We keep getting asked by sign and display printers for a machine that loads their flatbed printers, so I want us to build one: a palletizing robot arm, complete with a vacuum gripper for boards. It picks boards off a pallet, lays them on the bed and takes them away again. They buy through integrators and have it looked after by local fitters, so wearing parts should come from catalogues. Price it in the middle of the market. Plan on 600 a year.

The heaviest board is 20 mm acrylic, 3 by 1.25 m, about 90 kg. The arm is to be rated at 180 kg, gripper included, at 3.15 m from its turning axis, and it needs that reach at bed height, 0.8 to 0.9 m above the floor. It also has to lift the last board off a pallet, 150 mm up and 2.5 m out. Boards must come down flat, within half a degree. A quarter turn with a board plus the empty return should take 6 seconds at most. Printer and stacks can stand on any side, so it has to cover the full circle.

Everything that doesn't turn has to fit on 1.5 by 1.5 m of concrete floor, leaving out the customer's plugs. The whole thing goes in with a 3-tonne forklift. Supply is 400 V three-phase and air at 6 bar. Cells get dusty and are hosed down, so IP67. Integrators will want to fit other grippers made for the 160 mm bolt circle of ISO 9409-1. And if somebody is pinned, staff must be able to free the arm with the drives off. The cell has a fence, and the control cabinet is a separate job.

# The design

**What the board and the bed ask**

The vacuum frame comes to about 75 kg, so with the 90 kg board the flange carries 165 of its 180 kg. The arms are 1,280 and 1,350 mm long, with the shoulder 300 mm out from the waist and the flange 260 mm beyond the wrist pivot. Opened to 160°, they span 2,590 mm, so the reach is 300 + 2,590 + 260 = 3,150 mm.

That holds only with the wrist level with the shoulder. A welded riser of 500 mm puts the shoulder 1,315 mm up, and the cup lips are then at 845 mm, in the middle of the bed heights. Without it, the arm would have to slope up by 500 mm and would reach only 3,100 mm.

**Keeping the board level without driving it**

A six-axis wrist could hold the board level, but it needs two more motors and reducers, which the arms would have to carry as well. A board only needs to be moved, turned and kept flat. So I use four driven axes and two levelling rods, which form parallelograms with the arms.

Their levers, 450 and 460 mm long, are angled so that each rod stands square to its lever in mid-range. At the ends of travel they are still 26.5° and 20° from dead centre. The price is some give in the pivots, which tilts the flange.

**Both arm motors at the shoulder**

A motor and reducer at the elbow would weigh 25 + 66 = 91 kg and load the shoulder with 91 × 9.81 × 1.28 = 1.1 kN m, a quarter of its rated torque. Instead, a 500 mm crank on the shoulder's axis moves the upper arm's tail through a drive rod. At full reach the rod meets the crank at only 20°, so 3.1 kN m of load becomes 3.1 / (0.5 × sin 20°) = 18 kN in the rod. That is why the rod pivots have spherical roller bearings of 45 mm bore.

**A spring cylinder against the arm's weight**

With 180 kg on the flange, the lower arm's axis bears up to 6.8 kN m, more than its drive can hold for long. A counterweight worth 3.5 kN m on a 0.5 m lever would be about 710 kg, swung round with the waist. A spring cylinder between elbow and frame does the same work. With the arm 85° forward it pulls about 14.4 kN on a lever of 246 mm, or 3.5 kN m. About 3.6 kN m at most is left for the drive.

The cylinder lies 335 mm left of the arm's middle, clear of the upper arm's ears. Its pull bends the left elbow shaft where it enters the arm: 14.4 kN × 200 mm on a 55 mm section gives 176 MPa, before the upper arm's own load. The shafts are therefore 42CrMo4; their fatigue under both loads, with the notch at the press fit, has still to be worked out.

**Motors and reducers**

The three large axes each have the same bought servo motor, 28 N m rated and 70 N m peak. Cycloidal reducers of 192.4:1 at 82% turn that into 4.4 and 11 kN m at each arm axis. The waist gets the same from a 30:154 spur stage and a hollow 37.34:1 reducer. Twelve M16 screws on a 220 mm circle hold the lower arm, and twelve more the crank, to its reducer by friction: 12 × 136 kN × 0.1 × 0.11 m = 18 kN m on an oily face.

A quarter turn in 3 s peaks at 60°/s and 0.7 rad/s². The payload at full reach asks 180 × 3.15² × 0.7 = 1.25 kN m, and the arms add to that. The flange has a smaller motor and an 81:1 reducer, 0.4 kN m rated. Turning the board itself takes only 79 kg m² × 0.7 = 55 N m; the rest is for the vacuum frame's own inertia and for other grippers.

**A full circle with the cables inside**

A fixed stop would leave a gap in the circle as wide as stop and lug together. So the 50 mm stop pin tips 15° each way in its pocket, and the waist turns ±180°.

The harness rises through the waist's hollow. About 0.52 m of it takes the twist, some 340° per metre, which suits cables up to 5.3 mm. The motors' power cores therefore pass singly in a loose sleeve, and their jackets and screens begin on the frame.

**Iron arms, aluminium wrist**

At 600 a year, patterns pay for themselves, and the arms want closed hollow sections with bosses, which would take many welds. Base, frame, arms, crank and drive rod are sand cast in ductile iron. Aluminium has about 0.42 of its stiffness, so an equally stiff wall would be 2.4 times as thick and save only a tenth of the weight. The wrist housing and elbow plate are short and see much smaller forces than the drive rod's, so they are A356.

Most cast walls get 2° of draft, and most machined faces 4 mm of stock. Opposite bearing seats are cut in two set-ups, the second located on the finished faces and bores of the first. Pins, shafts and bushes are turned; the riser is laser-cut plate with a sawn pad, welded.

**Holding a sheet by two ejectors**

Eight 150 mm cups at 0.6 bar below the room's pressure hold about 0.98 kN each, 7.8 kN against a board of 0.88 kN. Each ejector serves one half of the frame, which keeps the hoses short. If one fails, the board hangs from four cups on one side. The inner pair then carries 883 × 1,250 / 985 = 1,120 N of its 1,950 N. That should hold a board at rest; a swing isn't covered, so safe holding with one ejector out is missed. Each ejector must therefore serve two diagonally opposite quarters, on longer hoses; the cups left then carry 883 / 4 = 221 N each. How the two long hoses cross the frame clear of the wrist's loops, and how much later the cups then grip, has to be worked out. The swing is to be tested. The frame is welded from aluminium box section.

**Water, supply and a pinned person**

Sockets and boards sit in a box at the back of the base, closed by two screwed sheets on foam frames. A potted transit seals the box from the waist. Four buttons on the rear plate each open one motor's brake. They lie 11 mm deep in a guard, so nobody leans on them. They need the 24 V feed, so it must stay live when the drives are off. An open brake can let the loaded arm sink onto the person, so the upper arm has a cast eye, 700 mm from the elbow, where a hoist takes its weight first. That is at most 6.8 / 1.28 = 5.3 kN, so a 1-tonne hoist does; it must be kept at the cell. The eye's 25 mm hole takes a 3.25-tonne shackle. Only one brake may be opened at a time, as one hoist can't hold both arm axes.

**Building and serving it**

The waist is built first and set on the riser. Lower arm and crank are hoisted between the frame's cheeks, and the reducers go in from outside. Then follow upper arm, drive rod, wrist, levelling rods and balancer, which two jack screws hold at length. The boards go into the box next, and then the tested harness is drawn in; its clamps and glands are split and close round it. The vacuum frame and the lids go on last. Each motor comes off once the arm is propped and its lid, gland, plugs and four screws are undone; at the shoulder the oil is drained first. Bearings, shaft seals, motors, reducers, cups and ejectors are catalogue types.

**Check against the brief**

- 180 kg: met by the arm drives, with 3.6 and 3.1 kN m of 4.4 rated; the castings' stresses must be calculated, and the structure is to be tested.
- Board of 90 kg: met, 165 kg with the frame.
- Reach of 3.15 m at bed height: met, to about 1 mm from 0.8 to 0.9 m.
- Last board on the pallet: met, with the lower arm about 69° forward and the upper arm about 57° down.
- Flat within 0.5°: to be tested. I expect up to 0.15° in the working zone, 0.3° at full reach and 0.45° in the far corners.
- Six-second cycle: to be tested; the payload asks 1.25 of the waist's 11 kN m peak, and the arms' share must be added.
- Full circle: met, ±180°.
- Floor space: met, 1,298 × 1,240 mm with the sockets.
- Forklift: mass to be checked against the truck's load chart, 1,650 + 690 + 75 = 2,415 kg on estimate. The forks go in from the left or right of the base, over a short side of the floor plate, through openings of 200 × 90 mm in the riser's walls, 600 mm apart. With the waist at zero and the lower arm leant right back, the load's centre lies within 100 mm of the riser's middle on estimate, and below the shoulder. To tip sideways it would have to lean by (300 - 100) / 1,160 = 0.17, or 10°. A truck's 3 tonnes normally hold only for a load centred within 500 mm of the forks' heels, and this one lies 620 mm out. With the front axle 480 mm behind the heels, that leaves about 3,000 × 980 / 1,100 = 2,670 kg. Were the centre 100 mm farther out, it would be 3,000 × 980 / 1,200 = 2,450 kg, just 35 kg above the estimate. So the machine must be weighed and its centre found, and the forks put in from the heavier side. The lift is to be tested.
- 400 V and 6 bar: 400 V met, all four motors are made for it. Air reaches the two ejectors through nearly 8 and 9 m of hose with a 7 mm bore, whose pressure drop needs a sum.
- IP67: to be tested, the box's foam joints first. Motors, M12 and M23 sockets, ejectors, junction box, sensor and lamp have no IP rating in the parts list yet and must be ordered to IP67.
- ISO 9409-1: met with threads, pilot, dowel and rim. The rim is 200 mm across, since a gripper with a collar wouldn't fit round 230 mm. Its gauge hole is 8 mm deep; at 12 mm the drill's point would break into the dowel's bore.
- Freeing a person: provided for by the brake buttons, the eye and a hoist kept at the cell; to be tested with the arm loaded.
- Catalogue wearing parts: missed in part. The balancer's springs, guides, bush and wiper (only as a whole balancer, which is welded shut under load), the waist's spur gears, the stop pin after a crash, the elbow cap, the foam frames and the harness are our own spares. Will you accept these from us?
- Price: not costed; the cost at 600 a year must be set against mid-market arms before release.

Two weak spots remain. The long vacuum frame can hit base and arms near the ends of travel, so the controller must keep it away. The cable and hose loops at the wrist bend tighter than advised within the flange's ±300° and are wearing parts. That stays open: they must be lengthened, or the flange's range cut to what they bear.

**Open points**

Not yet in the model that follows:

- Holding up release: ejector hoses, wrist loops, IP67 ratings in the parts list.

design.py (build123d, millimetres) builds the pieces and their assembly, and ends with product, the parts list, where each made piece names the folder of its shop programs. Its other words: bodies: what moves as one, the first standing still; joins: how the copies of a body hold; joints: a tree, each at 0 in the pose drawn; stops: copies that meet at the end of a range; loops: pins that close a linkage; couples: gears, screws, belts and cables; followers: pushed along until they touch; springs: their two ends; order: each copy with the way it comes from, and how far; show: about six seconds of the product at work; stands: false if it is held, hung or bolted down; mounted: what a wall, door or bench holds; pushed: stays until it is moved on; yearly: how many are made in a year; spec: the ratings, loads, sizes and flows of such a product; drives: what moves each axis; tools: tool points with their payload; unit: two parts of one bought reducer or screw; harnesses: wires and cables with their ends, holds and runs, cut to length. Part 1 of 5:

FILE: design.py
"""Four-axis palletizing robot, 180 kg at 3.15 m, on its riser and with a vacuum frame for panels."""
from collections import namedtuple
from functools import cache
from math import acos, atan2, cos, hypot, pi, radians, sin, tan

from build123d import *


O, X, Y, Z = Vector(0, 0, 0), Vector(1, 0, 0), Vector(0, 1, 0), Vector(0, 0, 1)
CUT = Mode.SUBTRACT
STANDING = (Align.CENTER, Align.CENTER, Align.MIN)


def lever(length, angle):
    """A step in the plane of the arms, at an angle above the horizontal."""
    return Vector(length * cos(radians(angle)), 0, length * sin(radians(angle)))


def facing(at, out=Z, across=None):
    """The place at a point whose z points out."""
    return Location(Plane(Vector(at), x_dir=across or (Y if abs(out.X) > 0.9 else X), z_dir=out))


def spot(place, *point):
    return (place * Pos(Vector(*point))).position


def way(place, direction):
    return spot(place, direction) - place.position


def spaced(count, first=0):
    return [first + 360 * k / count for k in range(count)]


def ring(at, out, diameter, angles):
    return [spot(facing(at, out) * Rot(0, 0, a), diameter / 2, 0, 0) for a in angles]


def grid(xs, ys, zs):
    return [Vector(x, y, z) for x in xs for y in ys for z in zs]


def both(size):
    return (-size, size)


# Machined features: the pieces are cut by them here, and the programs are written from them.
Seat = namedtuple("Seat", "at out d height rough fit", defaults=(0, False))  # floor's middle; rough: the hole before
Flat = namedtuple("Flat", "at out length width along", defaults=(X,))
Rebate = namedtuple("Rebate", "at out size corner height width")  # a step of this width round a cored window
Scoop = namedtuple("Scoop", "at out size")  # a flat in a rear wall, cut from below by a disc, which runs out at both ends
Cone = namedtuple("Cone", "at out d depth")  # a countersink of 60 degrees in the mouth of a bore
Groove = namedtuple("Groove", "at out d width bore")
Channel = namedtuple("Channel", "at out d")  # for an O-ring in a face; d: inner wall
Slot = namedtuple("Slot", "at out width depth")  # round-ended, along x
Holes = namedtuple("Holes", "points out d depth pitch through reamed", defaults=(0, False, False))
PITCH = {4: 0.7, 5: 0.8, 6: 1, 8: 1.25, 10: 1.5, 12: 1.75, 16: 2, 20: 2.5, 24: 3}
FINE = {10: 1, 16: 1.5, 20: 1.5}
CLEAR = {4: 4.5, 5: 5.5, 6: 6.6, 8: 9, 10: 11, 12: 13.5, 16: 17.5, 20: 22, 24: 25}
DRILL_POINT, DISC = 0.3, 100
DRAFT, STOCK, LEAD_IN, PRESS, PLAY, LARGE_PLAY, FIXTURE_HOLE = 2, 4, 1, 0.04, 0.04, 0.1, 7
LIP_LEAD, ROD_TAPER, SHAFT_TAPER = 4, 20, 30  # what is pushed through a lip enters it on a cone
O_RING, GLAND_WIDTH, GLAND_DEPTH = 3, 4, 2.4  # a fifth of squeeze, three quarters of fill
DOWEL, SMALL_DOWEL, DOWEL_LENGTH, SMALL_DOWEL_LENGTH, OIL_WAY, GREASE_WAY = 12, 8, 30, 20, 10, 4
DOWEL_SLIDE = 2  # a pilot centres each carrier; its one dowel only clocks it, in a radial slot so much longer than wide
EDGE_BREAK, RIM_ROUND = 0.3, 2 * STOCK  # open cut edges are broken in the mill; a faced boss is cast so round that its face runs out blunt


def tap_drill(d, pitch=None):
    return round(d - (pitch or PITCH[d]), 1)


def tight(d):
    """The shaft of a heavy press fit, H7/u6."""
    return round(1.0015 * d, 2)


# Axes
SHOULDER_OUT, SHOULDER_UP, LOWER_ARM, UPPER_ARM, CRANK, FLANGE_OUT, FLANGE_DOWN = 300, 815, 1280, 1350, 500, 260, 247
AXIS_1, AXIS_2, AXIS_3, AXIS_4 = 16, 40, 32, -16
RANGE_1, RANGE_2, RANGE_3, RANGE_4 = (-180, 180), (-42, 85), (-20, 120), (-300, 300)
REAR_LEVER, FRONT_LEVER, BALANCER_FOOT = lever(450, 158.5), lever(460, 40), Vector(-25, 0, 250)
LOWER_LINK_Y, UPPER_LINK_Y, BALANCER_Y = -384, -126, 335
SHOULDER = Vector(SHOULDER_OUT, 0, SHOULDER_UP)

# Mastering: at the zero of each axis a gauge pin enters a reamed hole in both of its links; at the flange it is a bridge with two pins
GAUGE_1, GAUGE_2, GAUGE_3, GAUGE_4, GAUGE_DEPTH = Vector(0, -300, 128), Vector(-139, 0, -179), Vector(-230, 0, -40), (-124, 14), 20

# Bearings and lock nuts
Ring = namedtuple("Ring", "bore d width")
LINK_BEARING, ROD_BEARING, PIVOT_BEARING = Ring(30, 62, 25), Ring(45, 85, 28), Ring(45, 75, 20)
ELBOW_BEARING, CRANK_BEARING, GEAR_BEARING = Ring(60, 95, 23), Ring(180, 225, 22), Ring(130, 165, 18)
KM6, KM8, KM10, KM12 = Ring(30, 45, 7), Ring(40, 58, 9), Ring(50, 70, 11), Ring(60, 80, 11)
NUT_PITCH = {30: 1.5, 40: 1.5, 50: 1.5, 60: 2}
LINK_CLIP, ROD_CLIP, CLIP_PLAY = Ring(54, 65, 2), Ring(75, 88.5, 3), 0.15  # DIN 472 for bores of 62 and 85
WAIST_SEAL, ELBOW_SEAL, EAR_SEAL, PIVOT_SEAL = Ring(120, 150, 12), Ring(60, 85, 8), Ring(75, 95, 8), Ring(55, 75, 8)
SEAL_RING, GREASE_ROOM, ROD_BUSH, ROD_WIPER = Ring(60.1, EAR_SEAL.bore, 12), 7, Ring(70.1, 75, 25), Ring(70, 80, 7)
THIN_GRIP, THIN_SLIDE, FLOAT = 0.02, 0.03, 2  # a thin ball bearing is tight on its journal only; its outer ring slides, in a seat deeper than it is wide
SPACER, PRELOAD = 56, 0.05  # the pivots' tapered rollers stand back to back; the nut draws them onto a spacer that is ground to the gap measured between their cones, less the preload
PIVOT_SHOULDER, SPACER_D, PIVOT_CORE = 68, 52, 62  # abutments that leave the cage of a 32009 its room
PIVOT_STACK = 2 * PIVOT_BEARING.width + SPACER

# Cycloidal reducers, from the output face
Reducer = namedtuple("Reducer", "d pilot carrier bore height flange circle screws screw out_circle out_spread out_screw cranks input gland dowel_circle")
WAIST_RV = Reducer(540, 470, 400, 138, 160, (75, 115), 506, 16, 12, 330, (-24, -8, 8, 24), 16, 284, 184, 125, 366)
ARM_RV = Reducer(370, 328, 260, 60, 120, (70, 100), 349, 16, 12, 220, (-19.5, -6.5, 6.5, 19.5), 16, 160, 44, 62, 170)  # its twelve screws of class 12.9 hold 18 kN m on an oily face
WRIST_RV = Reducer(200, 160, 124, 32, 66, (22, 40), 180, 8, 8, 78, (-15, 15), 10, 74, 28, 50, 104)
WAIST_RATIO, ARM_RATIO, WRIST_RATIO, OUTPUT_PILOT, CARRIER_RING = 37.34, 192.4, 81, 5, 246


def case_ring(rv, at, out):
    return ring(at, out, rv.circle, spaced(rv.screws, 180 / rv.screws))


def output_ring(rv, at, out):
    return ring(at, out, rv.out_circle, [a + b for a in spaced(3, 60) for b in rv.out_spread])


def dowel_at(rv):
    """Midway between two crankshafts, where a press's anvil reaches the carrier's back."""
    return -X * rv.dowel_circle / 2


# Servo motors, from the flange
Motor = namedtuple("Motor", "side corner length flange pilot circle screw shaft shaft_length key pinion end_screw cable core stator rotor")
MAIN_MOTOR = Motor(170, 36, 245, 16, 130, 215, 12, 28, 50, 8, 70, 8, 11.9, 4, 158, 110)
WRIST_MOTOR = Motor(116, 25, 212, 12, 80, 145, 8, 16, 35, 5, 45, 5, 7.5, 1, 102, 58)
SHAFT_COLLAR, PLUG_BOX, LID, PLUG_BACK, PLUG_APART = 8, 36, 4.76, 0.32, 18
# The stators are tooth-wound, and each resolver lies in the bore of its brake. That leaves the main motor a stack of 111,
# where 28 N m ask 13 kPa of the air gap
AIR_GAP, END_WINDING, BRAKE_LENGTH, MOTOR_WALL, MOTOR_ROOM = 1, 10, 32, 4, 2
MOTOR_SPIGOT, LID_SEAL, SHAFT_SEAL, MOTOR_SEAM = 10, 2.5, (17, 7), 1
BRAKE_CABLE, RESOLVER_CABLE, ARM_BUS_CABLE, BUS_CABLE, TOOL_CABLE, BUS_CONDUIT, HOSE_CONDUIT = 4.8, 5, 5.3, 5.7, 5.2, 10, 16
GLAND_WAYS = {"power": Vector(0, -4.3), "brake": Vector(-3.6, 5.2), "resolver": Vector(3.3, 5.4)}  # the gland's insert seals each cable in a hole of its own


def motor_ring(motor, at, out):
    return ring(at, out, motor.circle, spaced(4, 45))


# Spur stage of the waist
# Its teeth are hobbed last, in steel that comes heat-treated, and bear 360 MPa at rated torque; no machine here grinds teeth
MODULE, PINION_TEETH, GEAR_TEETH, BACKLASH, GEAR_Z, GEAR_WIDTH, PINION_WIDTH, GEAR_CIRCLE = 2.5, 30, 154, 0.12, 372, 25, 29, 160
GEAR_PILOT, GEAR_BORE, MOTOR_1_ANGLE = 140, 122, 125
MOTOR_1 = ring(O, Z, MODULE * (PINION_TEETH + GEAR_TEETH), [MOTOR_1_ANGLE])[0]

# Riser
RISER, RISER_BOX, RISER_WALL, RISER_PLATE, RISER_TOP, RISER_PAD, PAD_SIDE, PAD_WIDTH = 500, 900, 12.7, 19.05, 1000, 50.8, 800, 840
FLOOR_PLATE, ANCHORS = (1100, 1240), grid((-420, -140, 140, 420), both(530), [RISER_PLATE])
WALL_HEIGHT = RISER - RISER_PAD - 2 * RISER_PLATE
FORK_OPENING, FORKS_APART, FORK_UP = (200, 90), 600, 110  # for a forklift; the four walls are alike

# Base, from its mounting face
FOOT_HEIGHT, FOOT_SEAT, BASE_TOP, BASE_ROOF, BASE_FLOOR, BOX_TOP, BOX_REAR, BOX_FRONT, BOX_HALF = 78, 74, 190, 152, 16, 212, -726, -385, 388
CARRIER_SCREWS, TUNNEL, TRANSIT = output_ring(WAIST_RV, Z * (BASE_ROOF + 3), Z), (-102, 102, BASE_FLOOR + 6, 136, 18), 20
FOOT_OUTLINE = [(155, -155, 232), (-190, 0, 600), (155, 155, 232), (0, -185, 600), (-420, 344, 40), (-420, -344, 40), (0, 185, 600)]
FOOT_BOLTS = ring(Z * FOOT_SEAT, Z, 800, [a + b for a in spaced(4, 45) for b in both(7.5)])
FOOT_POCKET, FOOT_RELIEF, FOOT_HOLE = [(392, y, 36) for y in both(54)], (348, 150, 420), Vector(0, -414, 42)  # each pair of bolts stands in an oval pocket; between the feet the rim stands clear
BASE_CONE = [(0, 50), (386, 50), (384, 76), (262, 138, 60), (232, 168, 20), (228, BASE_TOP + OUTPUT_PILOT + STOCK, RIM_ROUND), (0, BASE_TOP + OUTPUT_PILOT + STOCK)]
BASE_ROOM = [(0, -40), (348, -40), (352, -STOCK), (348, 62, 20), (245, 116, 40), (205, BASE_ROOF, 10), (64, BASE_ROOF), (61, 240), (0, 240)]
BASE_RIB, RIB_HALF, RIB_HOLE = [(240, 110), (345, 70), (345, 101), (240, 154)], 45, Vector(270, -75, 124)
RIB_SPOT_FACE = (18, 10)  # gives the drill a level start in the cone
LIFTING_EAR, LIFTING_EAR_R, LIFTING_EAR_WIDTH, LIFTING_HOLE = Vector(-372, 360, 175), 30, 32, 25
DRAIN_ANGLE, DRAIN_R, DRAIN_Z, DRAIN_RING = 120, 251, 171, 14  # the waist's oil runs off through the carrier and the base's neck
DRAIN_PORT, DRAIN_OUT = (ring(O, Z, d, [DRAIN_ANGLE])[0] for d in (WAIST_RV.dowel_circle, 2))
DRAIN_AT = DRAIN_OUT * DRAIN_R + Z * DRAIN_Z
LOCATORS, LOCATOR = grid([0], both(378), [0]), Ring(13, 25, 36)
BOX_MIDDLE = (BOX_REAR + BOX_FRONT) / 2
SHEET, GASKET, COVER, COVER_Z, PANEL, RIM = 3.04, 4, (270, 690), BOX_TOP - 12, (620, 140), 24
COVER_CORNER, PANEL_CORNER, WINDOW_CORNER = 15, 10, 12
FOAM, LAND, SHEET_ROOM = 6, 13, 3  # each sheet is screwed onto a milled land; inside the screws an unbroken foam frame lies in a milled rebate, squeezed by a third
GASKET_CORNER, RECESS_DRAINS = WINDOW_CORNER + RIM - LAND, grid([BOX_FRONT - 6], both(250), [COVER_Z + 3])  # water runs off the cover through the front rim
PANEL_AT, PANEL_BEVEL = Vector(BOX_REAR + 12, 0, 100), (5, 680, 5)  # its recess runs out in a cast bevel above and below
COVER_SCREWS = grid(both((COVER[0] - LAND) / 2), range(-325, 326, 130), [0]) + grid([0], both((COVER[1] - LAND) / 2), [0])
PANEL_SCREWS = grid(range(-300, 301, 120), both((PANEL[1] - LAND) / 2), [0])
POWER_PORT, SIGNAL_PORT, USER_PORT, AIR_PORT = (0, 0), (240, 0), (110, 0), (165, 0)
POWER_FLANGE, POWER_CUTOUT, POWER_SCREWS = (140, 43, 7), (112, 35), grid(both(65), both(16), [0])  # bulkhead housing of size 24 B
SIGNAL_D, UNION_D, POWER_DEPTH, POWER_GASKET, POWER_SEAT, BATTERY_HEIGHT = 25, 16, 16, 2, 1.7, 22
FLAT_SEAL, FLAT_SEAT = 1.5, 1.2  # under the collar of each round socket and union, free and squeezed
EARTH_AT, EARTH_STUD, RING_TERMINAL, EARTH_WASHER, SEALING_WASHER = Vector(-560, -110, BASE_FLOOR + 8), Vector(-95, 25), 1, Ring(6.4, 11, 0.7), Ring(4.3, 9, 0.8)
PHASE_PINS, BRAKE_PINS, EARTH_PINS = grid((37, 22, 7, -7), (-9, 0, 9), [0]), grid((-33, -40), (-8, 0, 8), [0]), grid(range(45, -46, -18), [15], [0])
BOARD, SPACER_HEIGHT, BRAKE_BOARD, MEASURING_BOARD, BOARD_MARGIN, BOARD_CORNER = 1.6, 12, (140, 70), (150, 100), 6, 3
BRAKE_BOARD_X, BUTTONS, BUTTON_HEIGHT = -190, grid((-42, -14, 14, 42), [18], [0]), 7.5
# The brake buttons lie 11 deep in the holes of a guard, where only a fingertip reaches them (ISO 10218-1)
BUTTON_GUARD, FINGER_HOLE, BUTTON_GUARD_SCREWS = (116, 40, 16), 23, [p + Vector(BRAKE_BOARD_X, BUTTONS[0].Y) for p in grid(both(28), both(14), [0])]
MEASURING_AT, BATTERY_AT, BATTERY_SCREWS = Vector(-528, 255, BASE_FLOOR), Vector(-636, 265, BASE_FLOOR), grid([0], both(36), [0])
SLEEVE_BORE, SLEEVE_FLANGE, SLEEVE_LIP, SLEEVE_UNDER, TRANSIT_BORE = 108, 150, 6, BASE_ROOF - BASE_TOP - 6, 60

# Stop of the waist: a lug cast on the frame tips the pin over in its pocket, so that the waist turns half a turn each way.
# Its end is a ball, which the returning lug meets at a pressure angle of 30 degrees; it would take a friction of 1.4 to lock it.
# The pin bears the drive's peak at 400 MPa; in a crash it takes up 9 kJ by bending, and is renewed
STOP_ANGLE, STOP_R, STOP_Z, STOP_TILT, STOP_PIN, STOP_LENGTH, STOP_BOSS, STOP_DOWEL = 90, 335, 128, 15, 50, 275, (104, 150, 55), (20, 90)
LUG_UNDER, LUG_HALF, LUG_FLANK, LUG_BAY, LUG_PAD, LUG_PAD_UP = 315, 12, 80, 120, (55, 10), 31
ON_STOP = Rot(0, 0, STOP_ANGLE) * Pos(STOP_R, 0, STOP_Z)
STOP_OUT = way(ON_STOP, X)
STOP_SWING = (STOP_PIN / 2 + STOP_BOSS[2] * sin(radians(STOP_TILT))) / cos(radians(STOP_TILT))

# Cable clamps: bore, height of the bore over the seat, screw pitch
Clamp = namedtuple("Clamp", "bore rise pitch")
TRUNK_CLAMP, ARM_CLAMP, CLAMP_LENGTH = Clamp(26, 26, 52), Clamp(18, 42, 40), 24
BASE_CLAMP_AT, FRAME_CLAMP_AT = Vector(-462, 0, 48), Vector(140, 15, 505)

# Frame, from the base's mounting face; the cheeks from the shoulder
SKIRT_Z, DECK_UNDER, DECK_TOP, CHAMBER_TOP, NECK_TOP = BASE_TOP + WAIST_RV.flange[1], 385, 440, 412, 458
MOTOR_1_AT = MOTOR_1 + Z * (DECK_TOP + 2)
DECK_OUTLINE = [(412, -272, 40), (412, 218, 40), (MOTOR_1.X, MOTOR_1.Y, 140), (0, 0, 318)]
RIGHT_OUTPUT, LEFT_OUTPUT, CHEEK_GAP, CHEEK, CHEEK_EDGE = 195, 140, 10, 115, 32
SIDES = ((LEFT_OUTPUT, Y), (RIGHT_OUTPUT, -Y))
RIGHT_CHEEK = [(92, -362, 60), (0, 0, 262), (REAR_LEVER.X, REAR_LEVER.Z, 54), (-555, -200, -270), (-285, -380, 45)]
LEFT_CHEEK = [(92, -362, 60), (0, 0, 238), *[(BALANCER_FOOT.X - x, BALANCER_FOOT.Z + 14, 40) for x in both(20)], (0, 0, 238), (-215, -380, 45)]
LEDGES, REAR_STOP_2, REAR_STOP_3 = [Vector(200, 75, -158), Vector(190, -163, -192)], Vector(85, 105, -212), Vector(-260, -153, -263)
BUFFER, BUFFER_SEATS = (80, 40), [(LEDGES[0], Z), (LEDGES[1], Z), (REAR_STOP_2, -X), (REAR_STOP_3, Z)]  # a degree past each end of axes 2 and 3
BUFFER_LAND, POST_POCKETS = BUFFER[0] / 2 + 4, ([(134, -290, 14), (158, -218, 26)], [(-265, -333, 22), (-249, -333, 22)])
CASE_ROOM, COVER_D, COVER_CIRCLE, COVER_RIM, COVER_HEIGHT, COVER_SPIGOT = 372, 424, 398, 18, 40, 10
COVER_RING = ring(Z * COVER_RIM, Z, COVER_CIRCLE, spaced(16, 11.25))
OIL_PLUGS = ring(Z * (COVER_HEIGHT - STOCK), Z, 304, (-90,))
FILL_ANGLE, FILL_SLANT, FILL_WAY, FILL_LENGTH, WAIST_FILLER = 16, 25, 12, 44, Vector(-150, -70, DECK_TOP)
LEVEL_OUT = ring(O, Z, 2, [170])[0]
LEVEL_AT = LEVEL_OUT * DECK_OUTLINE[-1][2] + Z * 402  # the waist is filled until the oil stands here, and vents through it
SHELF, SHELF_HOLES, SKIRT_HOLE_Z = (300, 362), grid(both(100), [-362], [412]), 342  # take a lifting yoke, and the cams of a position switch
BUMPER, BUMPER_AT, BUMPER_PITCH = (40, 170, 55), Vector(420, -60, DECK_UNDER), 110  # for bolt-on stops that narrow the range; none is fitted
LUG_RISE = lever(LUG_FLANK, 90 - STOP_TILT)
ON_LUG_FLANKS = [Pos(0, 2 - STOP_R, LUG_UNDER) * Rot(0, 0, a) * facing(X * LUG_HALF + LUG_RISE * LUG_PAD_UP / LUG_FLANK, lever(1, -STOP_TILT)) for a in (0, 180)]
LINK_OFFSET, LINK_SEAT, LINK_DEPTH, BALANCER_SEAT, BALANCER_DEPTH = 22, 35, 40, 50, 55
PIN_GROOVE, SET_SCREW = (9, 2.5), 20  # a set screw in a groove keeps each pressed pin from creeping out

# Lower arm, along x from the shoulder; rows are x, y0, y1, z0, z1, corner radius
LOWER_HALF, LOWER_WALL, HUB_R, HUB_RIGHT, HEAD_R, HEAD_GAP = 132, 14, 165, 140, 80, 60
LOWER_ROWS = [(x, -LOWER_HALF, LOWER_HALF, -front, rear, r) for x, front, rear, r in
              ((0, 132, 128, 48), (200, 126, 118, 50), (470, 116, 100, 50), (800, 104, 96, 46), (1050, 92, 80, 40), (LOWER_ARM, 70, 70, 28))]
HEAD_HALF, SHAFT_SEAT, HAND_HOLE = 135, 55, (630, 110)
HEAD_WALL, HEAD_TAPER = 32, (960, 1110)  # front and back thicken toward the head's slot, where the balancer's pull spreads the cheeks
DAMPER, DAMPER_PADS, DAMPER_Y = (55, 55, 20), [(925, 115), (340, 114)], 38  # the drive rod meets the upper one just past the arms' folded limit, the lower one just past the stretched
HAND_RIM, HEAD_BOSS, SEAM = (68, 105), Vector(1125, 72, 82), (200, 1060, 1.5)
ARM_LUG, ARM_LUG_FACE = [(GAUGE_2.Z, -GAUGE_2.X, 24), (-87, 98, 55)], 138  # meets the rear buffer
LOWER_CLAMPS = [Vector(340, LOWER_HALF + 3, 0), Vector(760, LOWER_HALF + 3, 0)]

# Forks of the drive rod and the wrist: gap, outside and seat of the bushes, from the middle
Fork = namedtuple("Fork", "gap half seat r")
ROD_FORK, WRIST_FORK, BUSH_D, BUSH_FLANGE, BUSH_LIP = Fork(42, 88, 82, 56), Fork(63, 112, 104, 50), 60, 72, 4
ROD_EYE_R, ROD_EYE_HALF = 60, 37
ROD_ROWS = [(x, -y, y, -z, z, 16) for x, y, z in ((30, 30, 42), (180, 28, 32), (640, 30, 36), (1100, 28, 32), (LOWER_ARM - 30, 30, 42))]

# Crank, from the shoulder; its pin lies toward -x
CRANK_INNER, CRANK_OUTLINE, CRANK_LUG = 148, [(0, 0, 192), (-300, -70, 50)], [(-3, 247, 26), (19, 161, 50)]
CRANK_MARK = Rot(0, 0, 55) * Pos(192, 0)  # a block on the rim shows the axis's zero to the eye
CRANK_ROWS = [(-CRANK, -84, 84, -48, 46, 16), (-420, -100, 84, -68, 12, 22), (-340, -160, 45, -104, -32, 22), (-260, -188, -40, -118, -60, 22), (-190, -188, -120, -132, -80, 20),
              (-140, -192, -152, -134, -84, 18)]
CRANK_BLEND = 25  # the offset arm runs out into the disc and is blended all round its root, which the drive rod bends and twists

# Upper arm, along x from the elbow
UPPER_ROWS = [(x, -half, half, z0, z1, r) for x, half, z0, z1, r in
              ((-CRANK, 84, -46, 48, 16), (-320, 80, 28, 160, 24), (-120, 76, 88, 255, 26), (60, 74, 100, 282, 26), (350, 70, 86, 266, 26),
               (650, 64, 62, 220, 26), (900, 59, 24, 165, 24), (1140, 57, -18, 106, 22), (UPPER_ARM, 54, -50, 52, 18))]
WING_ROWS = [(x, -half, half, z0, z1, r) for x, half, z0, z1, r in
             ((-150, 70, 84, 122, 10), (-70, 186, 20, 122, 16), (0, 194, -10, 124, 16), (80, 188, 0, 124, 16), (220, 125, 55, 122, 16), (370, 55, 90, 120, 10))]
UPPER_WALL, EAR_IN, EAR_OUT, EAR_R, ELBOW_SEAT, TIP_R, TIP_HALF = 11, 140, 200, 84, 160, 60, 58
HEAD_POCKET = [(0, 0, 90), (-400, -70, 40), (0, -100, 40), (400, -70, 40)]
UPPER_SLOTS = [[(-10, 205, 30), (175, 205, 30)], [(450, 176, 30), (625, 152, 30)]]
TAIL_OPENING = [(-295, 43, 30), (-235, 63, 30)]
TAIL_GUSSET = [(-380, 60), (-380, 0), (-325, 0)]  # keeps a wall between the hollow and the fork's gap
UPPER_CLAMPS, CLAMP_PAD = [Vector(350, -73, 180), Vector(1137, -61, 46)], 19
HOIST_EYE, HOIST_EYE_ROOT, HOIST_EYE_HALF = Vector(700, 0, 250), [(640, 200, 12), (760, 180, 12)], 12  # a hoist takes the arm's weight here before a brake is opened by hand

# Elbow plate, from the elbow
PLATE_Y, PLATE_HALF, PLATE_HUB, PLATE_HUB_R, PLATE_BOSS_R, PLATE_SEAT, CAP_DEPTH = -236, 22, (-330, -208), 64, 46, 220, 8
RIB_BOSS = Vector(-15, -276, 158)
CAP_SPIGOT, CAP_BEAD = 10, (4, 0.4)

# Wrist, from its pivot
WRIST_OUTPUT, WRIST_SEAT, DRUM_R, HORN_OUT = -216, -105, 116, 101
WRIST_UNDER = WRIST_OUTPUT + WRIST_RV.flange[1]
HORN = [(0, 0, 46), (150, -112, 48), (322, -135, 25), (FRONT_LEVER.X, FRONT_LEVER.Z, 50), (88, 62, -48)]
LEFT_EAR = [(0, 0, 46), (150, -112, 48), (270, -132, 28), (190, 20, -110)]
FLANGE_D, FLANGE_PILOT, FLANGE_RECESS, TOOL_CIRCLE, FLANGE_SEAT = 200, 100, 8, 160, 20  # rim, pilot, threads and dowel of ISO 9409-1-160-11-M12; the vacuum frame takes every second thread
TOOL_SCREWS, TOOL_DOWEL = ring(O, Z, TOOL_CIRCLE, spaced(6, 30)), X * TOOL_CIRCLE / 2
BRACKET_AT, BRACKET_LEG, BRACKET_WING, BRACKET_HEIGHT = Vector(405, -HORN_OUT, 175), 145, 108, 50
WRIST_CLAMP, WRIST_CLAMP_AT, WRIST_CLAMP_ANGLE = Clamp(19, 19, 40), Vector(105, HORN_OUT, -92), -35
BRACKET_SCREWS, BRACKET_PORTS, BRACKET_TONGUE = (-125, -65), (58, 88), 104
LOOP_CLAMP, LOOP_CLAMP_PLACE = Clamp(HOSE_CONDUIT, BRACKET_WING - BRACKET_PORTS[0], 36), facing((BRACKET_TONGUE - 14, 0, BRACKET_WING), -Z)  # keeps the loops' pull off plug and union
BUSH_SCREW = Vector(0, -92, BUSH_D / 2 + SET_SCREW)

# Eyes of the levelling rods and the balancer
Eye = namedtuple("Eye", "r width neck length bearing clip floor spigot")
LINK_EYE, BALANCER_EYE = Eye(45, 36, 34, 85, LINK_BEARING, LINK_CLIP, -14, 15), Eye(58, 46, 42, 75, ROD_BEARING, ROD_CLIP, -14, 0)
LINK_TUBE, LINK_WALL, LINK_VENT = 34, 4, 28

# Balancer, down from its upper pivot
CAN_D, CAN_WALL, CAN_LENGTH, CAN_END, CAN_LIP, PISTON, PISTON_ROD, ROD_LENGTH, GUIDE_FLANGE = 194, 6, 710, 20, 6, 18, 70, 825, 8
CAN_BORE, CAN_PLAY = CAN_D - 2 * CAN_WALL, 1.6  # drawn cylinder tube, whose smooth bore stays as it comes; only the guide band touches it
PISTON_SCREWS, PISTON_RECESS, ROD_PILOT, GUIDE_BAND = ring(O, Z, 40, spaced(3)), (62, 12), 8, Ring(178.7, 181.7, 10)
JACK_HOLES = grid([0], both(72), [0])  # two M12 screws through the head hold the piston while the balancer is fitted or taken off
SEAT_STEP, SEAT_HEIGHT = 4, 20  # each spring stands on the step that centres the one outside it; a spigot centres the inner one
Spring = namedtuple("Spring", "wire d coils free step")
# The springs are wound right, left and right, shot-peened and preset. Together they pull 3 kN with the arm upright and 14.4 kN at full reach,
# where the wire bears 580 MPa, 35% of its strength; the stress swings by 335 to 365 MPa in a working move
SPRINGS = {"Outer spring": Spring(18, 176, 6.75, 364, 0), "Middle spring": Spring(14, 136, 8.75, 358, SEAT_STEP), "Inner spring": Spring(11, 104, 11, 336, 2 * SEAT_STEP)}

# Vacuum frame, from the flange's face
TOOL_PLATE, RAIL, RAIL_LENGTH, RAIL_Y, RUNGS = (430, 680, 19.05), (50, 100, 4), 2700, 315, (-1325, -640, -190, 190, 640, 1325)
RAIL_BOLTS, RAIL_SLEEVE = grid((-140, 0, 140), both(RAIL_Y), [0]), Ring(11, 20, RAIL[1] - RAIL[2])
PIPE, PIPE_WALL, PIPE_START, PIPE_LENGTH, PIPE_PORTS, PIPE_FEED = 40, 4, 230, 1220, (195, 860), 530
CUP_X, CUP_Y, CUP_D, CUP_ARM, STEM = (265, 1250), 410, 150, (95, 40, 25), 170
GUARD, GUARD_X, GUARD_Y, GUARD_Z = 16, (-1342, -640, 640, 1342), 540, -193  # the cups rise past the rungs
TOOL_CLAMP_PLACE, TOOL_CLAMP = Pos(178, -85, 0) * Rot(0, 0, 20), Clamp(HOSE_CONDUIT, 20, 56)
SECOND_BORE = Vector(0, 16, TOOL_CLAMP.rise)
TRAY, TRAY_X, EJECTOR, JUNCTION, SENSOR = (400, 420), 415, (200, 110, 70), (150, 60, 35), (70, 80, 80)
RAIL_UNDER, CUP_ARM_UNDER = -TOOL_PLATE[2] - RAIL[1], -TOOL_PLATE[2] - CUP_ARM[2] - 5
RUNG_LENGTH, POST_LENGTH = 2 * RAIL_Y - RAIL[0], RAIL_UNDER - GUARD_Z - GUARD / 2
GUARD_LENGTH, GUARD_WIDTH = RAIL_LENGTH + 100, 2 * GUARD_Y - GUARD
TRAY_Z, EJECTOR_Y, JUNCTION_Y, UNIT_PITCH, LAMP_Y, LAMP_D = -90, -110, 120, 130, -70, 70
STUB, LINK_FITTING, PORT_X, PORT_Y, SIDE_PORT, JUNCTION_PORTS = 10, 18, 84, 28, Vector(0, -EJECTOR[1] / 2, 30), grid(range(-56, 57, 28), [0], [JUNCTION[2]])
# An ejector's side port lies on its supply gallery: it passes the air on to the next one, and on the last it is plugged
EJECTOR_PORTS = dict(zip(("vacuum 1", "vacuum 2", "supply", "control"), grid(both(PORT_X), both(PORT_Y), [EJECTOR[2]])))

# Where the links stand
ON_BASE = Pos(0, 0, RISER) * Rot(0, 0, -AXIS_1)
ON_FRAME = Pos(0, 0, RISER)
AT_SHOULDER = SHOULDER + Z * RISER
AT_ELBOW = AT_SHOULDER + lever(LOWER_ARM, 90 - AXIS_2)
AT_WRIST = AT_ELBOW + lever(UPPER_ARM, -AXIS_3)
AT_CRANK_PIN, AT_TAIL = AT_SHOULDER - lever(CRANK, -AXIS_3), AT_ELBOW - lever(CRANK, -AXIS_3)
AT_FLANGE = AT_WRIST + Vector(FLANGE_OUT, 0, -FLANGE_DOWN)
LOWER_TURN, UPPER_TURN = Rot(0, AXIS_2 - 90, 0), Rot(0, AXIS_3, 0)
ON_LOWER, ON_CRANK, ON_UPPER = Pos(AT_SHOULDER) * LOWER_TURN, Pos(AT_SHOULDER) * UPPER_TURN, Pos(AT_ELBOW) * UPPER_TURN
ALONG_LOWER, ALONG_UPPER = way(LOWER_TURN, X), way(UPPER_TURN, X)
ON_TOOL = Pos(AT_FLANGE) * Rot(0, 0, AXIS_4)
AT_CAN_EYE, AT_ROD_EYE = AT_ELBOW + Y * BALANCER_Y, AT_SHOULDER + BALANCER_FOOT + Y * BALANCER_Y
BALANCER_LENGTH, DOWN_BALANCER = (AT_ROD_EYE - AT_CAN_EYE).length, (AT_ROD_EYE - AT_CAN_EYE).normalized()
ON_BALANCER = facing(AT_CAN_EYE, DOWN_BALANCER, Y)
CAN_TOP = BALANCER_EYE.length + CAN_LIP
SPRING_FLOOR = CAN_TOP + CAN_LENGTH + CAN_LIP - CAN_END
PISTON_FACE = BALANCER_LENGTH - BALANCER_EYE.length - ROD_LENGTH + ROD_PILOT - SEAT_HEIGHT
SPRING_LENGTH = (SPRING_FLOOR - PISTON_FACE - GUIDE_FLANGE) / 2


# ---------------------------------------------------------------- sketches and features

def polygon(corners):
    """A face through corners (u, v), or (u, v, radius) where they are rounded."""
    points, turns = [Vector(*c[:2]) for c in corners], []
    for k, (corner, p) in enumerate(zip(corners, points)):
        if len(corner) == 2:
            turns.append([p])
            continue
        a, b = (points[k - 1] - p).normalized(), (points[(k + 1) % len(points)] - p).normalized()
        half, r = acos(a.dot(b)) / 2, corner[2]
        turns.append([p + a * (r / tan(half)), p + (a + b).normalized() * (r / sin(half) - r), p + b * (r / tan(half))])
    return closed(turns)


def closed(turns):
    outline = []
    for turn, following in zip(turns, turns[1:] + turns[:1]):
        if len(turn) == 3:
            outline.append(Edge.make_three_point_arc(*turn))
        outline.append(Edge.make_line(turn[-1], following[0]))
    return Face(Wire(outline))


def belt(circles):
    """A face bounded by a belt that runs anticlockwise round circles (u, v, radius); a negative radius is a hollow."""
    leaves = [atan2(b[1] - a[1], b[0] - a[0]) - acos((a[2] - b[2]) / hypot(b[0] - a[0], b[1] - a[1])) for a, b in zip(circles, circles[1:] + circles[:1])]
    turns = []
    for k, (u, v, r) in enumerate(circles):
        wrap = (leaves[k] - leaves[k - 1]) % (2 * pi) - 2 * pi * (r < 0)
        turns.append([Vector(u + r * cos(t), v + r * sin(t)) for t in (leaves[k - 1] + wrap * f for f in (0, 0.5, 1))])
    return closed(turns)


def oblong(u0, u1, v0, v1, r):
    return polygon([(u0, v0, r), (u1, v0, r), (u1, v1, r), (u0, v1, r)])


def panel(size, r, less=0):
    return oblong(*both(size[0] / 2 - less), *both(size[1] / 2 - less), r)


def gland_groove(r, z):
    """The groove of an O-ring round a spigot, in a half section that runs upward."""
    low, high = z - GLAND_WIDTH / 2, z + GLAND_WIDTH / 2
    return [(r, low), (r - GLAND_DEPTH, low), (r - GLAND_DEPTH, high), (r, high)]


def side(face, y, origin=O):
    """A sketch stood up in the plane of the arms."""
    return facing(origin + Y * y, -Y) * face


def pad(face, out, height, edge=0, draft=DRAFT):
    """A drafted boss on a sketch, its far edge rounded."""
    solid = Solid.extrude(face, out * height)
    if draft:
        walls = [f for f in solid.faces() if abs(f.normal_at().dot(out)) < 0.5]
        solid = solid.draft(walls, Plane(face.center(), z_dir=out), draft)
    return solid.fillet(edge, solid.faces().sort_by(Axis(O, out))[-1].edges()) if edge else solid


def cushion(face, half, edge=0, y=0):
    """A slab in the plane of the arms, drafted to both sides."""
    return pad(side(face, y), Y, half, edge).fuse(pad(side(face, y), -Y, half, edge))


def spun(profile, at=O, out=Z):
    """The solid of a half section of (radius, height)."""
    return facing(at, out) * Solid.revolve(Plane.XZ * polygon(profile), 360, Axis.Z)


def barrel(at, r, right, left, edge):
    """A cast drum across the arms, drafted from the parting."""
    lean = tan(radians(DRAFT))
    return spun([(0, -right), (r - right * lean, -right, edge), (r, 0), (r - left * lean, left, edge), (0, left)], at, Y)


def boss(at, out, r, height, edge=4, draft=DRAFT):
    return spun([(0, 0), (r + height * tan(radians(draft)), 0), (r, height, edge), (0, height)], at, out)


def rod(d, z0, z1, at=O, out=Z):
    return Solid.make_cylinder(d / 2, z1 - z0, Plane(facing(Vector(at) + out * z0, out)))


def block(xs, ys, zs):
    return Solid.make_box(abs(xs[1] - xs[0]), abs(ys[1] - ys[0]), abs(zs[1] - zs[0]), Plane((min(xs), min(ys), min(zs))))


def row_at(rows, x):
    """The row at x, on curves through the given rows that never overshoot them."""
    rates = [[(v - u) / (b[0] - a[0]) for u, v in zip(a, b)] for a, b in zip(rows, rows[1:])]
    slopes = [rates[0], *([2 * p * q / (p + q) if p * q > 0 else 0 for p, q in zip(a, b)] for a, b in zip(rates, rates[1:])), rates[-1]]
    k = max(i for i in range(len(rates)) if i == 0 or rows[i][0] <= x)
    h = rows[k + 1][0] - rows[k][0]
    t = (x - rows[k][0]) / h
    return [(1 + 2 * t) * (1 - t) ** 2 * a + t * (1 - t) ** 2 * h * p + t * t * (3 - 2 * t) * b + t * t * (t - 1) * h * q
            for a, b, p, q in zip(rows[k], rows[k + 1], slopes[k], slopes[k + 1])]


def sections(rows, wall=0, span=None, count=12):
    """Evenly spaced sections of a cast beam, or of its core; each is drafted from the parting down its middle."""
    start, end = span or (rows[0][0], rows[-1][0])
    faces = []
    for k in range(count):
        x, y0, y1, z0, z1, r = row_at(rows, start + (end - start) * k / (count - 1))
        y0, y1, z0, z1, r = y0 + wall, y1 - wall, z0 + wall, z1 - wall, r - wall
        middle, lean = (y0 + y1) / 2, tan(radians(DRAFT)) * (y1 - y0) / 2
        faces.append(Plane.YZ.offset(x) * polygon([(middle, z0), (y1, z0 + lean, r), (y1, z1 - lean, r), (middle, z1), (y0, z1 - lean, r), (y0, z0 + lean, r)]))
    return faces


def blend(solids, radius):
    """Adds to a casting, with a fillet where the two meet."""
    add(solids)
    fillet(edges(Select.NEW), radius)


def drilled_depth(holes):
    """How far the drill's full diameter goes."""
    return holes.depth + 3 * holes.pitch


def cutter(feature):
    """What one machined feature takes away."""
    if isinstance(feature, Flat):
        return [facing(feature.at, feature.out, feature.along) * block(both(feature.length / 2), both(feature.width / 2), (0, STOCK + 1))]
    if isinstance(feature, Rebate):
        return [facing(feature.at, feature.out) * Solid.extrude(panel(feature.size, feature.corner), Z * (feature.height + 1))]
    if isinstance(feature, Scoop):
        length, height = feature.size
        return [Solid.extrude(Pos(feature.at - Z * height / 2) * belt([(-DISC / 2, y, DISC / 2) for y in both(length / 2)]), Z * height)]
    if isinstance(feature, Cone):
        return [spun([(0, -feature.depth - 1), *[(feature.d / 2 + (feature.depth + z) * tan(radians(SHAFT_TAPER)), z) for z in (-feature.depth - 1, 1)], (0, 1)], feature.at, feature.out)]
    if isinstance(feature, Groove):
        return [rod(feature.d, 0, feature.width, feature.at, feature.out)]
    if isinstance(feature, Channel):
        r = feature.d / 2
        return [spun([(r, -GLAND_DEPTH), (r + GLAND_WIDTH, -GLAND_DEPTH), (r + GLAND_WIDTH, 1), (r, 1)], feature.at, feature.out)]
    if isinstance(feature, Slot):
        outline = belt([(x, 0, feature.width / 2) for x in both(DOWEL_SLIDE / 2)])
        return [facing(feature.at + feature.out, feature.out) * Solid.extrude(outline, -Z * (feature.depth + 1))]
    if isinstance(feature, Seat):
        r, h = feature.d / 2, feature.height
        mouth = [(r, h - LEAD_IN), (r + LEAD_IN + 0.5, h + 0.5), (0, h + 0.5)] if feature.fit else [(r, h + 1), (0, h + 1)]
        return [spun([(0, 0), (r, 0), *mouth], feature.at, feature.out)]
    r, core, deep = feature.d / 2, (tap_drill(feature.d, feature.pitch) if feature.pitch else feature.d) / 2, drilled_depth(feature)
    end = [(0, -feature.depth)] if feature.through else [(core, -feature.depth), (core, -deep)] * bool(feature.pitch) + [(0, -deep - 2 * core * DRILL_POINT)]
    return [spun([(0, 1), (r, 1), (r, -feature.depth), *end], p, feature.out) for p in feature.points]


def machine(features):
    if features:
        add([solid for feature in features for solid in cutter(feature)], mode=CUT)


def tapped(points, out, d, depth, through=False, pitches=PITCH):
    return Holes(points, out, d, depth, pitches[d], through)


def through(points, out, d, depth):
    return Holes(points, out, d, depth + 1, 0, True)


def reamed(points, out, d, depth, through=False):
    return Holes(points, out, d, depth, 0, through, True)


def dowel_slot(rv, at, out, pin=(DOWEL, DOWEL_LENGTH)):
    return Slot(at + dowel_at(rv), out, pin[0] + PLAY / 2, pin[1] / 2 + 1)


def oil_port(at, out, length):
    return [tapped([at], out, 16, 16, pitches=FINE), Holes([at], out, OIL_WAY, length)]


def grease_ports(points, wall):
    return [tapped(points, -Z, 6, 8), through(points, -Z, GREASE_WAY, wall)]


def under_barrel(at, r, y=0):
    """The lowest point of a cast drum, so far from its parting."""
    return at + Vector(0, y, abs(y) * tan(radians(DRAFT)) - r)


def faced(at, out, d, rough=0):
    return Seat(at, out, d, STOCK, rough)


def bore(mouth, out, d, depth, rough=None):
    """An H7 seat with its lead-in."""
    return Seat(mouth - out * depth, out, d, depth, d - 2 * STOCK - 4 if rough is None else rough, True)


def bearing_seat(mouth, out, depth, bearing, width, clip):
    """A seat that holds outer rings between a shoulder and a circlip."""
    return [bore(mouth, out, bearing.d - PRESS / 2, depth, clip.bore - 6), Groove(mouth - out * (depth - width), out, clip.d, clip.width + CLIP_PLAY, bearing.d)]


def taper_seat(mouth, out, hub_r, depth):
    """One side of a pair of tapered rollers, whose outer rings bear on the shoulder between them."""
    return [faced(mouth, out, 2 * hub_r + 4, PIVOT_CORE - 10), bore(mouth, out, PIVOT_BEARING.d - PRESS, depth, PIVOT_CORE - 16),
            Seat(mouth - out * (depth + SPACER / 2), out, PIVOT_SHOULDER, SPACER / 2, PIVOT_CORE - 10)]


PinSeat = namedtuple("PinSeat", "at out d depth face screw_out boss_r")


def pin_cuts(seat):
    entry = seat.at - seat.out * seat.depth / 2 + seat.screw_out * seat.boss_r
    return [faced(seat.at, seat.out, seat.face), bore(seat.at, seat.out, seat.d, seat.depth + 3, 0), tapped([entry], seat.screw_out, 8, seat.boss_r - seat.d / 2 + 2, True)]


def set_screw_place(seat):
    return facing(seat.at - seat.out * seat.depth / 2 + seat.screw_out * (seat.d / 2 - PIN_GROOVE[1] + SET_SCREW), seat.screw_out)


def fork_seats(at, fork):
    """The right bush's flange locates the pivot; the left one's stands clear, so that the nut draws that bush onto the bearing."""
    return [cut for out, seat in ((Y, fork.seat - FLOAT / 2), (-Y, fork.seat))
            for cut in (Seat(at + out * seat, out, BUSH_FLANGE + 4, fork.half - seat + 3 * STOCK, BUSH_D - 20), bore(at + out * seat, out, BUSH_D, seat - fork.gap + 1, BUSH_D - 20))]


def cored(at, d, half):
    """The core of a bore across the arms, with its prints."""
    return barrel(at, d / 2, half + 25, half + 25, 3)


def clamp_screws(clamp, place):
    return [spot(place, 0, y, 0) for y in both(clamp.pitch / 2)]


def clamp_pad(at, out):
    return pad(facing(at - out * CLAMP_PAD, out) * belt([(0, -20, 16), (0, 20, 16)]), out, CLAMP_PAD, 2)


def board_holes(size):
    return grid(both(size[0] / 2 - BOARD_MARGIN), both(size[1] / 2 - BOARD_MARGIN), [0])


# ---------------------------------------------------------------- castings

ON_COVER_SEAT, ON_PANEL_SEAT = Pos(BOX_MIDDLE, 0, COVER_Z), facing(PANEL_AT, -X)
COVER_RECESS, PANEL_RECESS, COVER_FOAM, PANEL_FOAM = ([s + 2 * margin for s in size] for margin in (SHEET_ROOM, -LAND) for size in (COVER, PANEL))
BOX_SEATS = [
    Rebate(ON_COVER_SEAT.position, Z, COVER_RECESS, COVER_CORNER + SHEET_ROOM, BOX_TOP - COVER_Z, RIM + SHEET_ROOM),
    Rebate(ON_COVER_SEAT.position - Z * GASKET, Z, COVER_FOAM, GASKET_CORNER, GASKET, RIM - LAND),
    Scoop(PANEL_AT, -Z, PANEL_RECESS), Scoop(PANEL_AT + X * GASKET, -Z, PANEL_FOAM),
    *[tapped([spot(on, p) for p in screws], way(on, Z), 6, 10.5) for on, screws in ((ON_COVER_SEAT, COVER_SCREWS), (ON_PANEL_SEAT, PANEL_SCREWS))]]
SOLE_RELIEFS = [Flat(along * FOOT_RELIEF[0] + Z * STOCK, -Z, *FOOT_RELIEF[1:], along) for along in (X, Y, -Y)]

BASE_CUTS = [
    Flat(X * (BOX_REAR + 410) / 2, -Z, 1150, 840), *SOLE_RELIEFS,
    faced(Z * (BASE_TOP + OUTPUT_PILOT), Z, 470, 100),
    bore(Z * (BASE_TOP + OUTPUT_PILOT), Z, WAIST_RV.carrier + LARGE_PLAY, OUTPUT_PILOT, 100),
    bore(Z * BASE_TOP, Z, SLEEVE_FLANGE, SLEEVE_LIP, 100),
    *[Seat(p, Z, 54, 12) for p in FOOT_BOLTS],
    through(FOOT_BOLTS, Z, CLEAR[24], FOOT_SEAT),
    *[Seat(p, -Z, 32, p.Z - BASE_ROOF) for p in CARRIER_SCREWS],
    through(output_ring(WAIST_RV, Z * BASE_TOP, Z), Z, CLEAR[16], BASE_TOP - BASE_ROOF),
    *[bore(p, -Z, LOCATOR.d, LOCATOR.width / 2 + 2, 0) for p in LOCATORS],
    *BOX_SEATS, Holes(RECESS_DRAINS, X, 8, RECESS_DRAINS[0].X - BOX_MIDDLE - COVER[0] / 2),
    tapped([MEASURING_AT + p for p in board_holes(MEASURING_BOARD)] + [BATTERY_AT + p for p in BATTERY_SCREWS], Z, 4, 9),
    faced(EARTH_AT, Z, 34), tapped([EARTH_AT], Z, 6, 12),  # left bare of paint
    dowel_slot(WAIST_RV, Z * BASE_TOP, Z), reamed([GAUGE_1], Z, DOWEL, GAUGE_DEPTH), Seat(RIB_HOLE, Z, *RIB_SPOT_FACE), tapped([RIB_HOLE], Z, 8, 14), tapped([FOOT_HOLE], -Y, 10, 18),
    Channel(DRAIN_PORT + Z * BASE_TOP, Z, DRAIN_RING), Holes([DRAIN_PORT + Z * BASE_TOP], Z, OIL_WAY - 1, BASE_TOP - DRAIN_Z),
    *oil_port(DRAIN_AT, DRAIN_OUT, DRAIN_R - DRAIN_PORT.length + OIL_WAY / 2),
    *[through([Vector(LIFTING_EAR.X, 0, LIFTING_EAR.Z) + out * (LIFTING_EAR.Y + LIFTING_EAR_WIDTH / 2)], out, LIFTING_HOLE, LIFTING_EAR_WIDTH) for out in (Y, -Y)],
    tapped(clamp_screws(TRUNK_CLAMP, Pos(BASE_CLAMP_AT)), Z, 6, 16),
    reamed([spot(ON_STOP, STOP_BOSS[0] / 2 + 2, 0, 0)], STOP_OUT, STOP_DOWEL[0] - PRESS / 2, STOP_DOWEL[1] + 8)]
BASE_FIXTURE = [through(grid((-650, -460), (-300, 170), [BASE_FLOOR]), Z, FIXTURE_HOLE, BASE_FLOOR + STOCK),
                through(ring(Z * BASE_ROOF, Z, 360, [a + b for a in spaced(3) for b in both(15)]), -Z, FIXTURE_HOLE, BASE_TOP + OUTPUT_PILOT + STOCK - BASE_ROOF)]  # screwed to the mill by these


@cache
def base_casting():
    with BuildPart() as skin:
        add(pad(Pos(0, 0, -STOCK) * belt(FOOT_OUTLINE), Z, FOOT_HEIGHT + STOCK, 12))
        blend(spun(BASE_CONE), 20)
        blend(pad(Pos(0, 0, -STOCK) * oblong(BOX_REAR, BOX_FRONT, *both(BOX_HALF), 45), Z, BOX_TOP + STOCK, 12), 16)
        blend(pad(Pos(0, 0, 50) * oblong(BOX_FRONT - 40, -180, -125, 125, 35), Z, 105, 28), 12)  # cable tunnel
        blend(pad(ON_STOP * Pos(0, 0, -60) * panel(STOP_BOSS, 20, -2), Z, STOP_BOSS[2] + 60, 6), 4)
        add(pad(Pos(0, 0, 60) * oblong(225, 346, *both(RIB_HALF + 2), 6), Z, 110) & Solid.extrude(side(polygon(BASE_RIB), -2 * RIB_HALF), Y * 4 * RIB_HALF))
        ear = Solid.extrude(side(belt([(x, z, LIFTING_EAR_R) for x, z in ((LIFTING_EAR.X + 4, 60), (LIFTING_EAR.X, LIFTING_EAR.Z), (BOX_FRONT - 45, LIFTING_EAR.Z), (BOX_FRONT - 45, 60))]), -BOX_HALF), Y * 2 * BOX_HALF)
        add([ear & pad(Pos(LIFTING_EAR.X, y, 50) * panel((100, LIFTING_EAR_WIDTH), 8), Z, 160) for y in both(LIFTING_EAR.Y)])
        add(pad(Rot(0, 0, DRAIN_ANGLE) * Pos(0, 0, DRAIN_Z - 40) * oblong(DRAIN_R - 36, DRAIN_R + 1.5, *both(18), 6), Z, 57, 3))
        add(boss(GAUGE_1 - Z * 28, Z, 16, 28, 3))
        add([Rot(0, 0, a) * pad(Pos(0, 0, FOOT_SEAT + 2) * belt(FOOT_POCKET), Z, 24, 0, -30) for a in spaced(4, 45)], mode=CUT)
    with BuildPart() as core:
        add(spun(BASE_ROOM))
        add(pad(Pos(0, 0, BASE_FLOOR) * oblong(BOX_REAR + 31, BOX_FRONT - 22, *both(BOX_HALF - 22), 25), Z, COVER_Z - BASE_FLOOR - 16, 6, 0))
        add([pad(Pos(BASE_CLAMP_AT.X, 0, 0) * panel((34, 80), 10), Z, BASE_CLAMP_AT.Z, 2), boss(Vector(EARTH_AT.X, EARTH_AT.Y), Z, 14, EARTH_AT.Z + STOCK, 2)], mode=CUT)
        extrude(Plane.YZ.offset(BOX_FRONT - 40) * oblong(*TUNNEL), 230)
        extrude(ON_STOP * Pos(0, 0, -0.7 * STOP_PIN) * oblong(*both(STOP_PIN / 2 + 1), *both(STOP_SWING), 6), STOP_BOSS[2] + 62)
        for on, size in ((ON_COVER_SEAT, COVER), (ON_PANEL_SEAT, PANEL)):
            extrude(on * Pos(0, 0, STOCK) * panel(size, WINDOW_CORNER, RIM), -36)
        add(ON_COVER_SEAT * Pos(0, 0, STOCK - 1) * pad(panel(COVER, COVER_CORNER), Z, 45))
        add(cutter(Scoop(PANEL_AT - X * (STOCK - 1), -Z, PANEL)))
        for z in (PANEL_AT.Z + rise for rise in both(PANEL_RECESS[1] / 2)):
            add(Pos(BOX_REAR + (z + STOCK) * tan(radians(DRAFT)), 0, z) * Rot(0, 45, 0) * block(*[both(size / 2) for size in PANEL_BEVEL]))
    return skin.part, core.part


def make_base():
    skin, core = base_casting()
    with BuildPart() as base:
        add(skin)
        add(core, mode=CUT)
        machine(BASE_CUTS + BASE_FIXTURE)
    return base.part


def cheek_cuts(output, out):
    at = SHOULDER + out * output
    face, ledge = at + out * (CHEEK_GAP + CHEEK), at + out * ARM_RV.flange[0]
    return [faced(face, out, COVER_D + 8, CASE_ROOM - 12),
            bore(face, out, CASE_ROOM, CHEEK_GAP + CHEEK - ARM_RV.flange[0]),
            faced(ledge, out, CASE_ROOM - 8, ARM_RV.pilot - 12),
            bore(ledge, out, ARM_RV.pilot + LARGE_PLAY, 26),
            tapped(case_ring(ARM_RV, ledge, out), out, 12, 24),
            tapped([spot(facing(face, out), p.X, p.Y, 0) for p in COVER_RING], out, 10, 20)]


FRAME_LINK_AT = SHOULDER + REAR_LEVER + Y * (LOWER_LINK_Y + LINK_OFFSET)
FRAME_BALANCER_AT = SHOULDER + BALANCER_FOOT + Y * (LEFT_OUTPUT + CHEEK_GAP + CHEEK)
FRAME_PINS = [PinSeat(FRAME_LINK_AT, -Y, LINK_SEAT, LINK_DEPTH, 80, -Z, 37), PinSeat(FRAME_BALANCER_AT, Y, BALANCER_SEAT, BALANCER_DEPTH, 100, Z, 50)]
FILL_OUT, FILL_DEPTH = lever(1, FILL_ANGLE), (ARM_RV.flange[1] + CHEEK_GAP + CHEEK - COVER_SPIGOT) / 2  # the oil way slants into the chamber between the reducer's flange and the cover
ON_FILLERS = [facing(SHOULDER + FILL_OUT * CASE_ROOM / 2 + out * (output + FILL_DEPTH), FILL_OUT, out) * Rot(0, -FILL_SLANT, 0) * Pos(0, 0, FILL_LENGTH) for output, out in SIDES]
STOP_SCREWS = [BUMPER_AT + Y * y for y in both(BUMPER_PITCH / 2)]
CHEEK_GAUGES = [(SHOULDER + p + out * (output + CHEEK_GAP + CHEEK - 2), out) for p, (output, out) in zip((GAUGE_2, GAUGE_3), SIDES)]
FRAME_CUTS = [
    faced(Z * SKIRT_Z, -Z, WAIST_RV.d + 16, WAIST_RV.pilot - 12),
    bore(Z * SKIRT_Z, -Z, WAIST_RV.pilot + LARGE_PLAY, 42),
    faced(Z * CHAMBER_TOP, -Z, GEAR_BEARING.d + 50, 130),
    bore(Z * CHAMBER_TOP, -Z, GEAR_BEARING.d + THIN_SLIDE, GEAR_BEARING.width + FLOAT / 2, 130),
    tapped(case_ring(WAIST_RV, Z * SKIRT_Z, Z), -Z, 12, 24),
    tapped(STOP_SCREWS, -Z, 10, 22), *[tapped([on.position], way(on, Z), 8, 12) for on in ON_LUG_FLANKS],
    reamed([Vector(GAUGE_1.X, GAUGE_1.Y, LUG_UNDER)], -Z, DOWEL, GAUGE_DEPTH), *[reamed([at], out, DOWEL, CHEEK, True) for at, out in CHEEK_GAUGES],
    *[tapped([ray * (WAIST_RV.d / 2 + 4) + Z * SKIRT_HOLE_Z], ray, 8, 10) for ray in (p.normalized() for p in case_ring(WAIST_RV, O, Z)) if ray.get_angle(MOTOR_1) > 15],
    tapped(SHELF_HOLES, -Y, 20, 32),
    tapped([WAIST_FILLER], Z, 10, DECK_TOP - CHAMBER_TOP, True, FINE), *oil_port(LEVEL_AT, LEVEL_OUT, 115),
    faced(Z * NECK_TOP, Z, 210, 130),
    bore(Z * NECK_TOP, Z, WAIST_SEAL.d, WAIST_SEAL.width, 130),
    faced(MOTOR_1_AT, Z, 256, 90),
    bore(MOTOR_1_AT, Z, MAIN_MOTOR.pilot, MOTOR_SPIGOT + 1, 90),
    tapped(motor_ring(MAIN_MOTOR, MOTOR_1_AT, Z), Z, 12, 17),
    *cheek_cuts(*SIDES[0]), *cheek_cuts(*SIDES[1]),
    *pin_cuts(FRAME_PINS[0]), *pin_cuts(FRAME_PINS[1]),
    *[cut for on in ON_FILLERS for cut in (tapped([on.position], way(on, Z), 16, 16, pitches=FINE), through([on.position], way(on, Z), FILL_WAY, FILL_LENGTH + 3))],
    *[tapped([SHOULDER + p], out, 12, 24) for p, out in BUFFER_SEATS],
    tapped(clamp_screws(TRUNK_CLAMP, Pos(FRAME_CLAMP_AT)), Z, 6, 16)]
FRAME_DATUM = [faced(SHOULDER + BALANCER_FOOT + Vector(0, LEFT_OUTPUT + 56, 50), Z, 130)]  # it rests on this flat while its underside is cut
CABLE_HOLE, CHEEK_WALL, CHEEK_BOSS = SHOULDER + Vector(-10, 0, -290), 26, lever(232, -44)
CHEEK_POCKETS = ([(-212, -362, 20), (92, -346, 22), (142, -182, 16), (0, 0, -210), (-203, -108, 16)],
                 [(-275, -362, 20), (92, -346, 22), (165, -160, 16), (0, 0, -210), (-105, 207, 18), (-378, 152, 26), (-555, -200, -298)])
FRAME_FIXTURE = [through([SHOULDER + Vector(x, 0, -320) + out * (output + CHEEK_GAP + CHEEK - 2) for x in (-180, 60)], out, FIXTURE_HOLE, CHEEK_WALL) for output, out in SIDES]
FRAME_FIXTURE += [through([SHOULDER + Vector(-350, 2 - RIGHT_OUTPUT - CHEEK_GAP - CHEEK, 135)], -Y, FIXTURE_HOLE, CHEEK_WALL),
                  through([Vector(360, -125, DECK_TOP), Vector(360, 25, DECK_TOP), *ring(Z * DECK_TOP, Z, 590, (180, 195, 210))], Z, FIXTURE_HOLE, DECK_TOP - DECK_UNDER),
                  through(STOP_SCREWS, -Z, tap_drill(10), DECK_TOP - DECK_UNDER)]
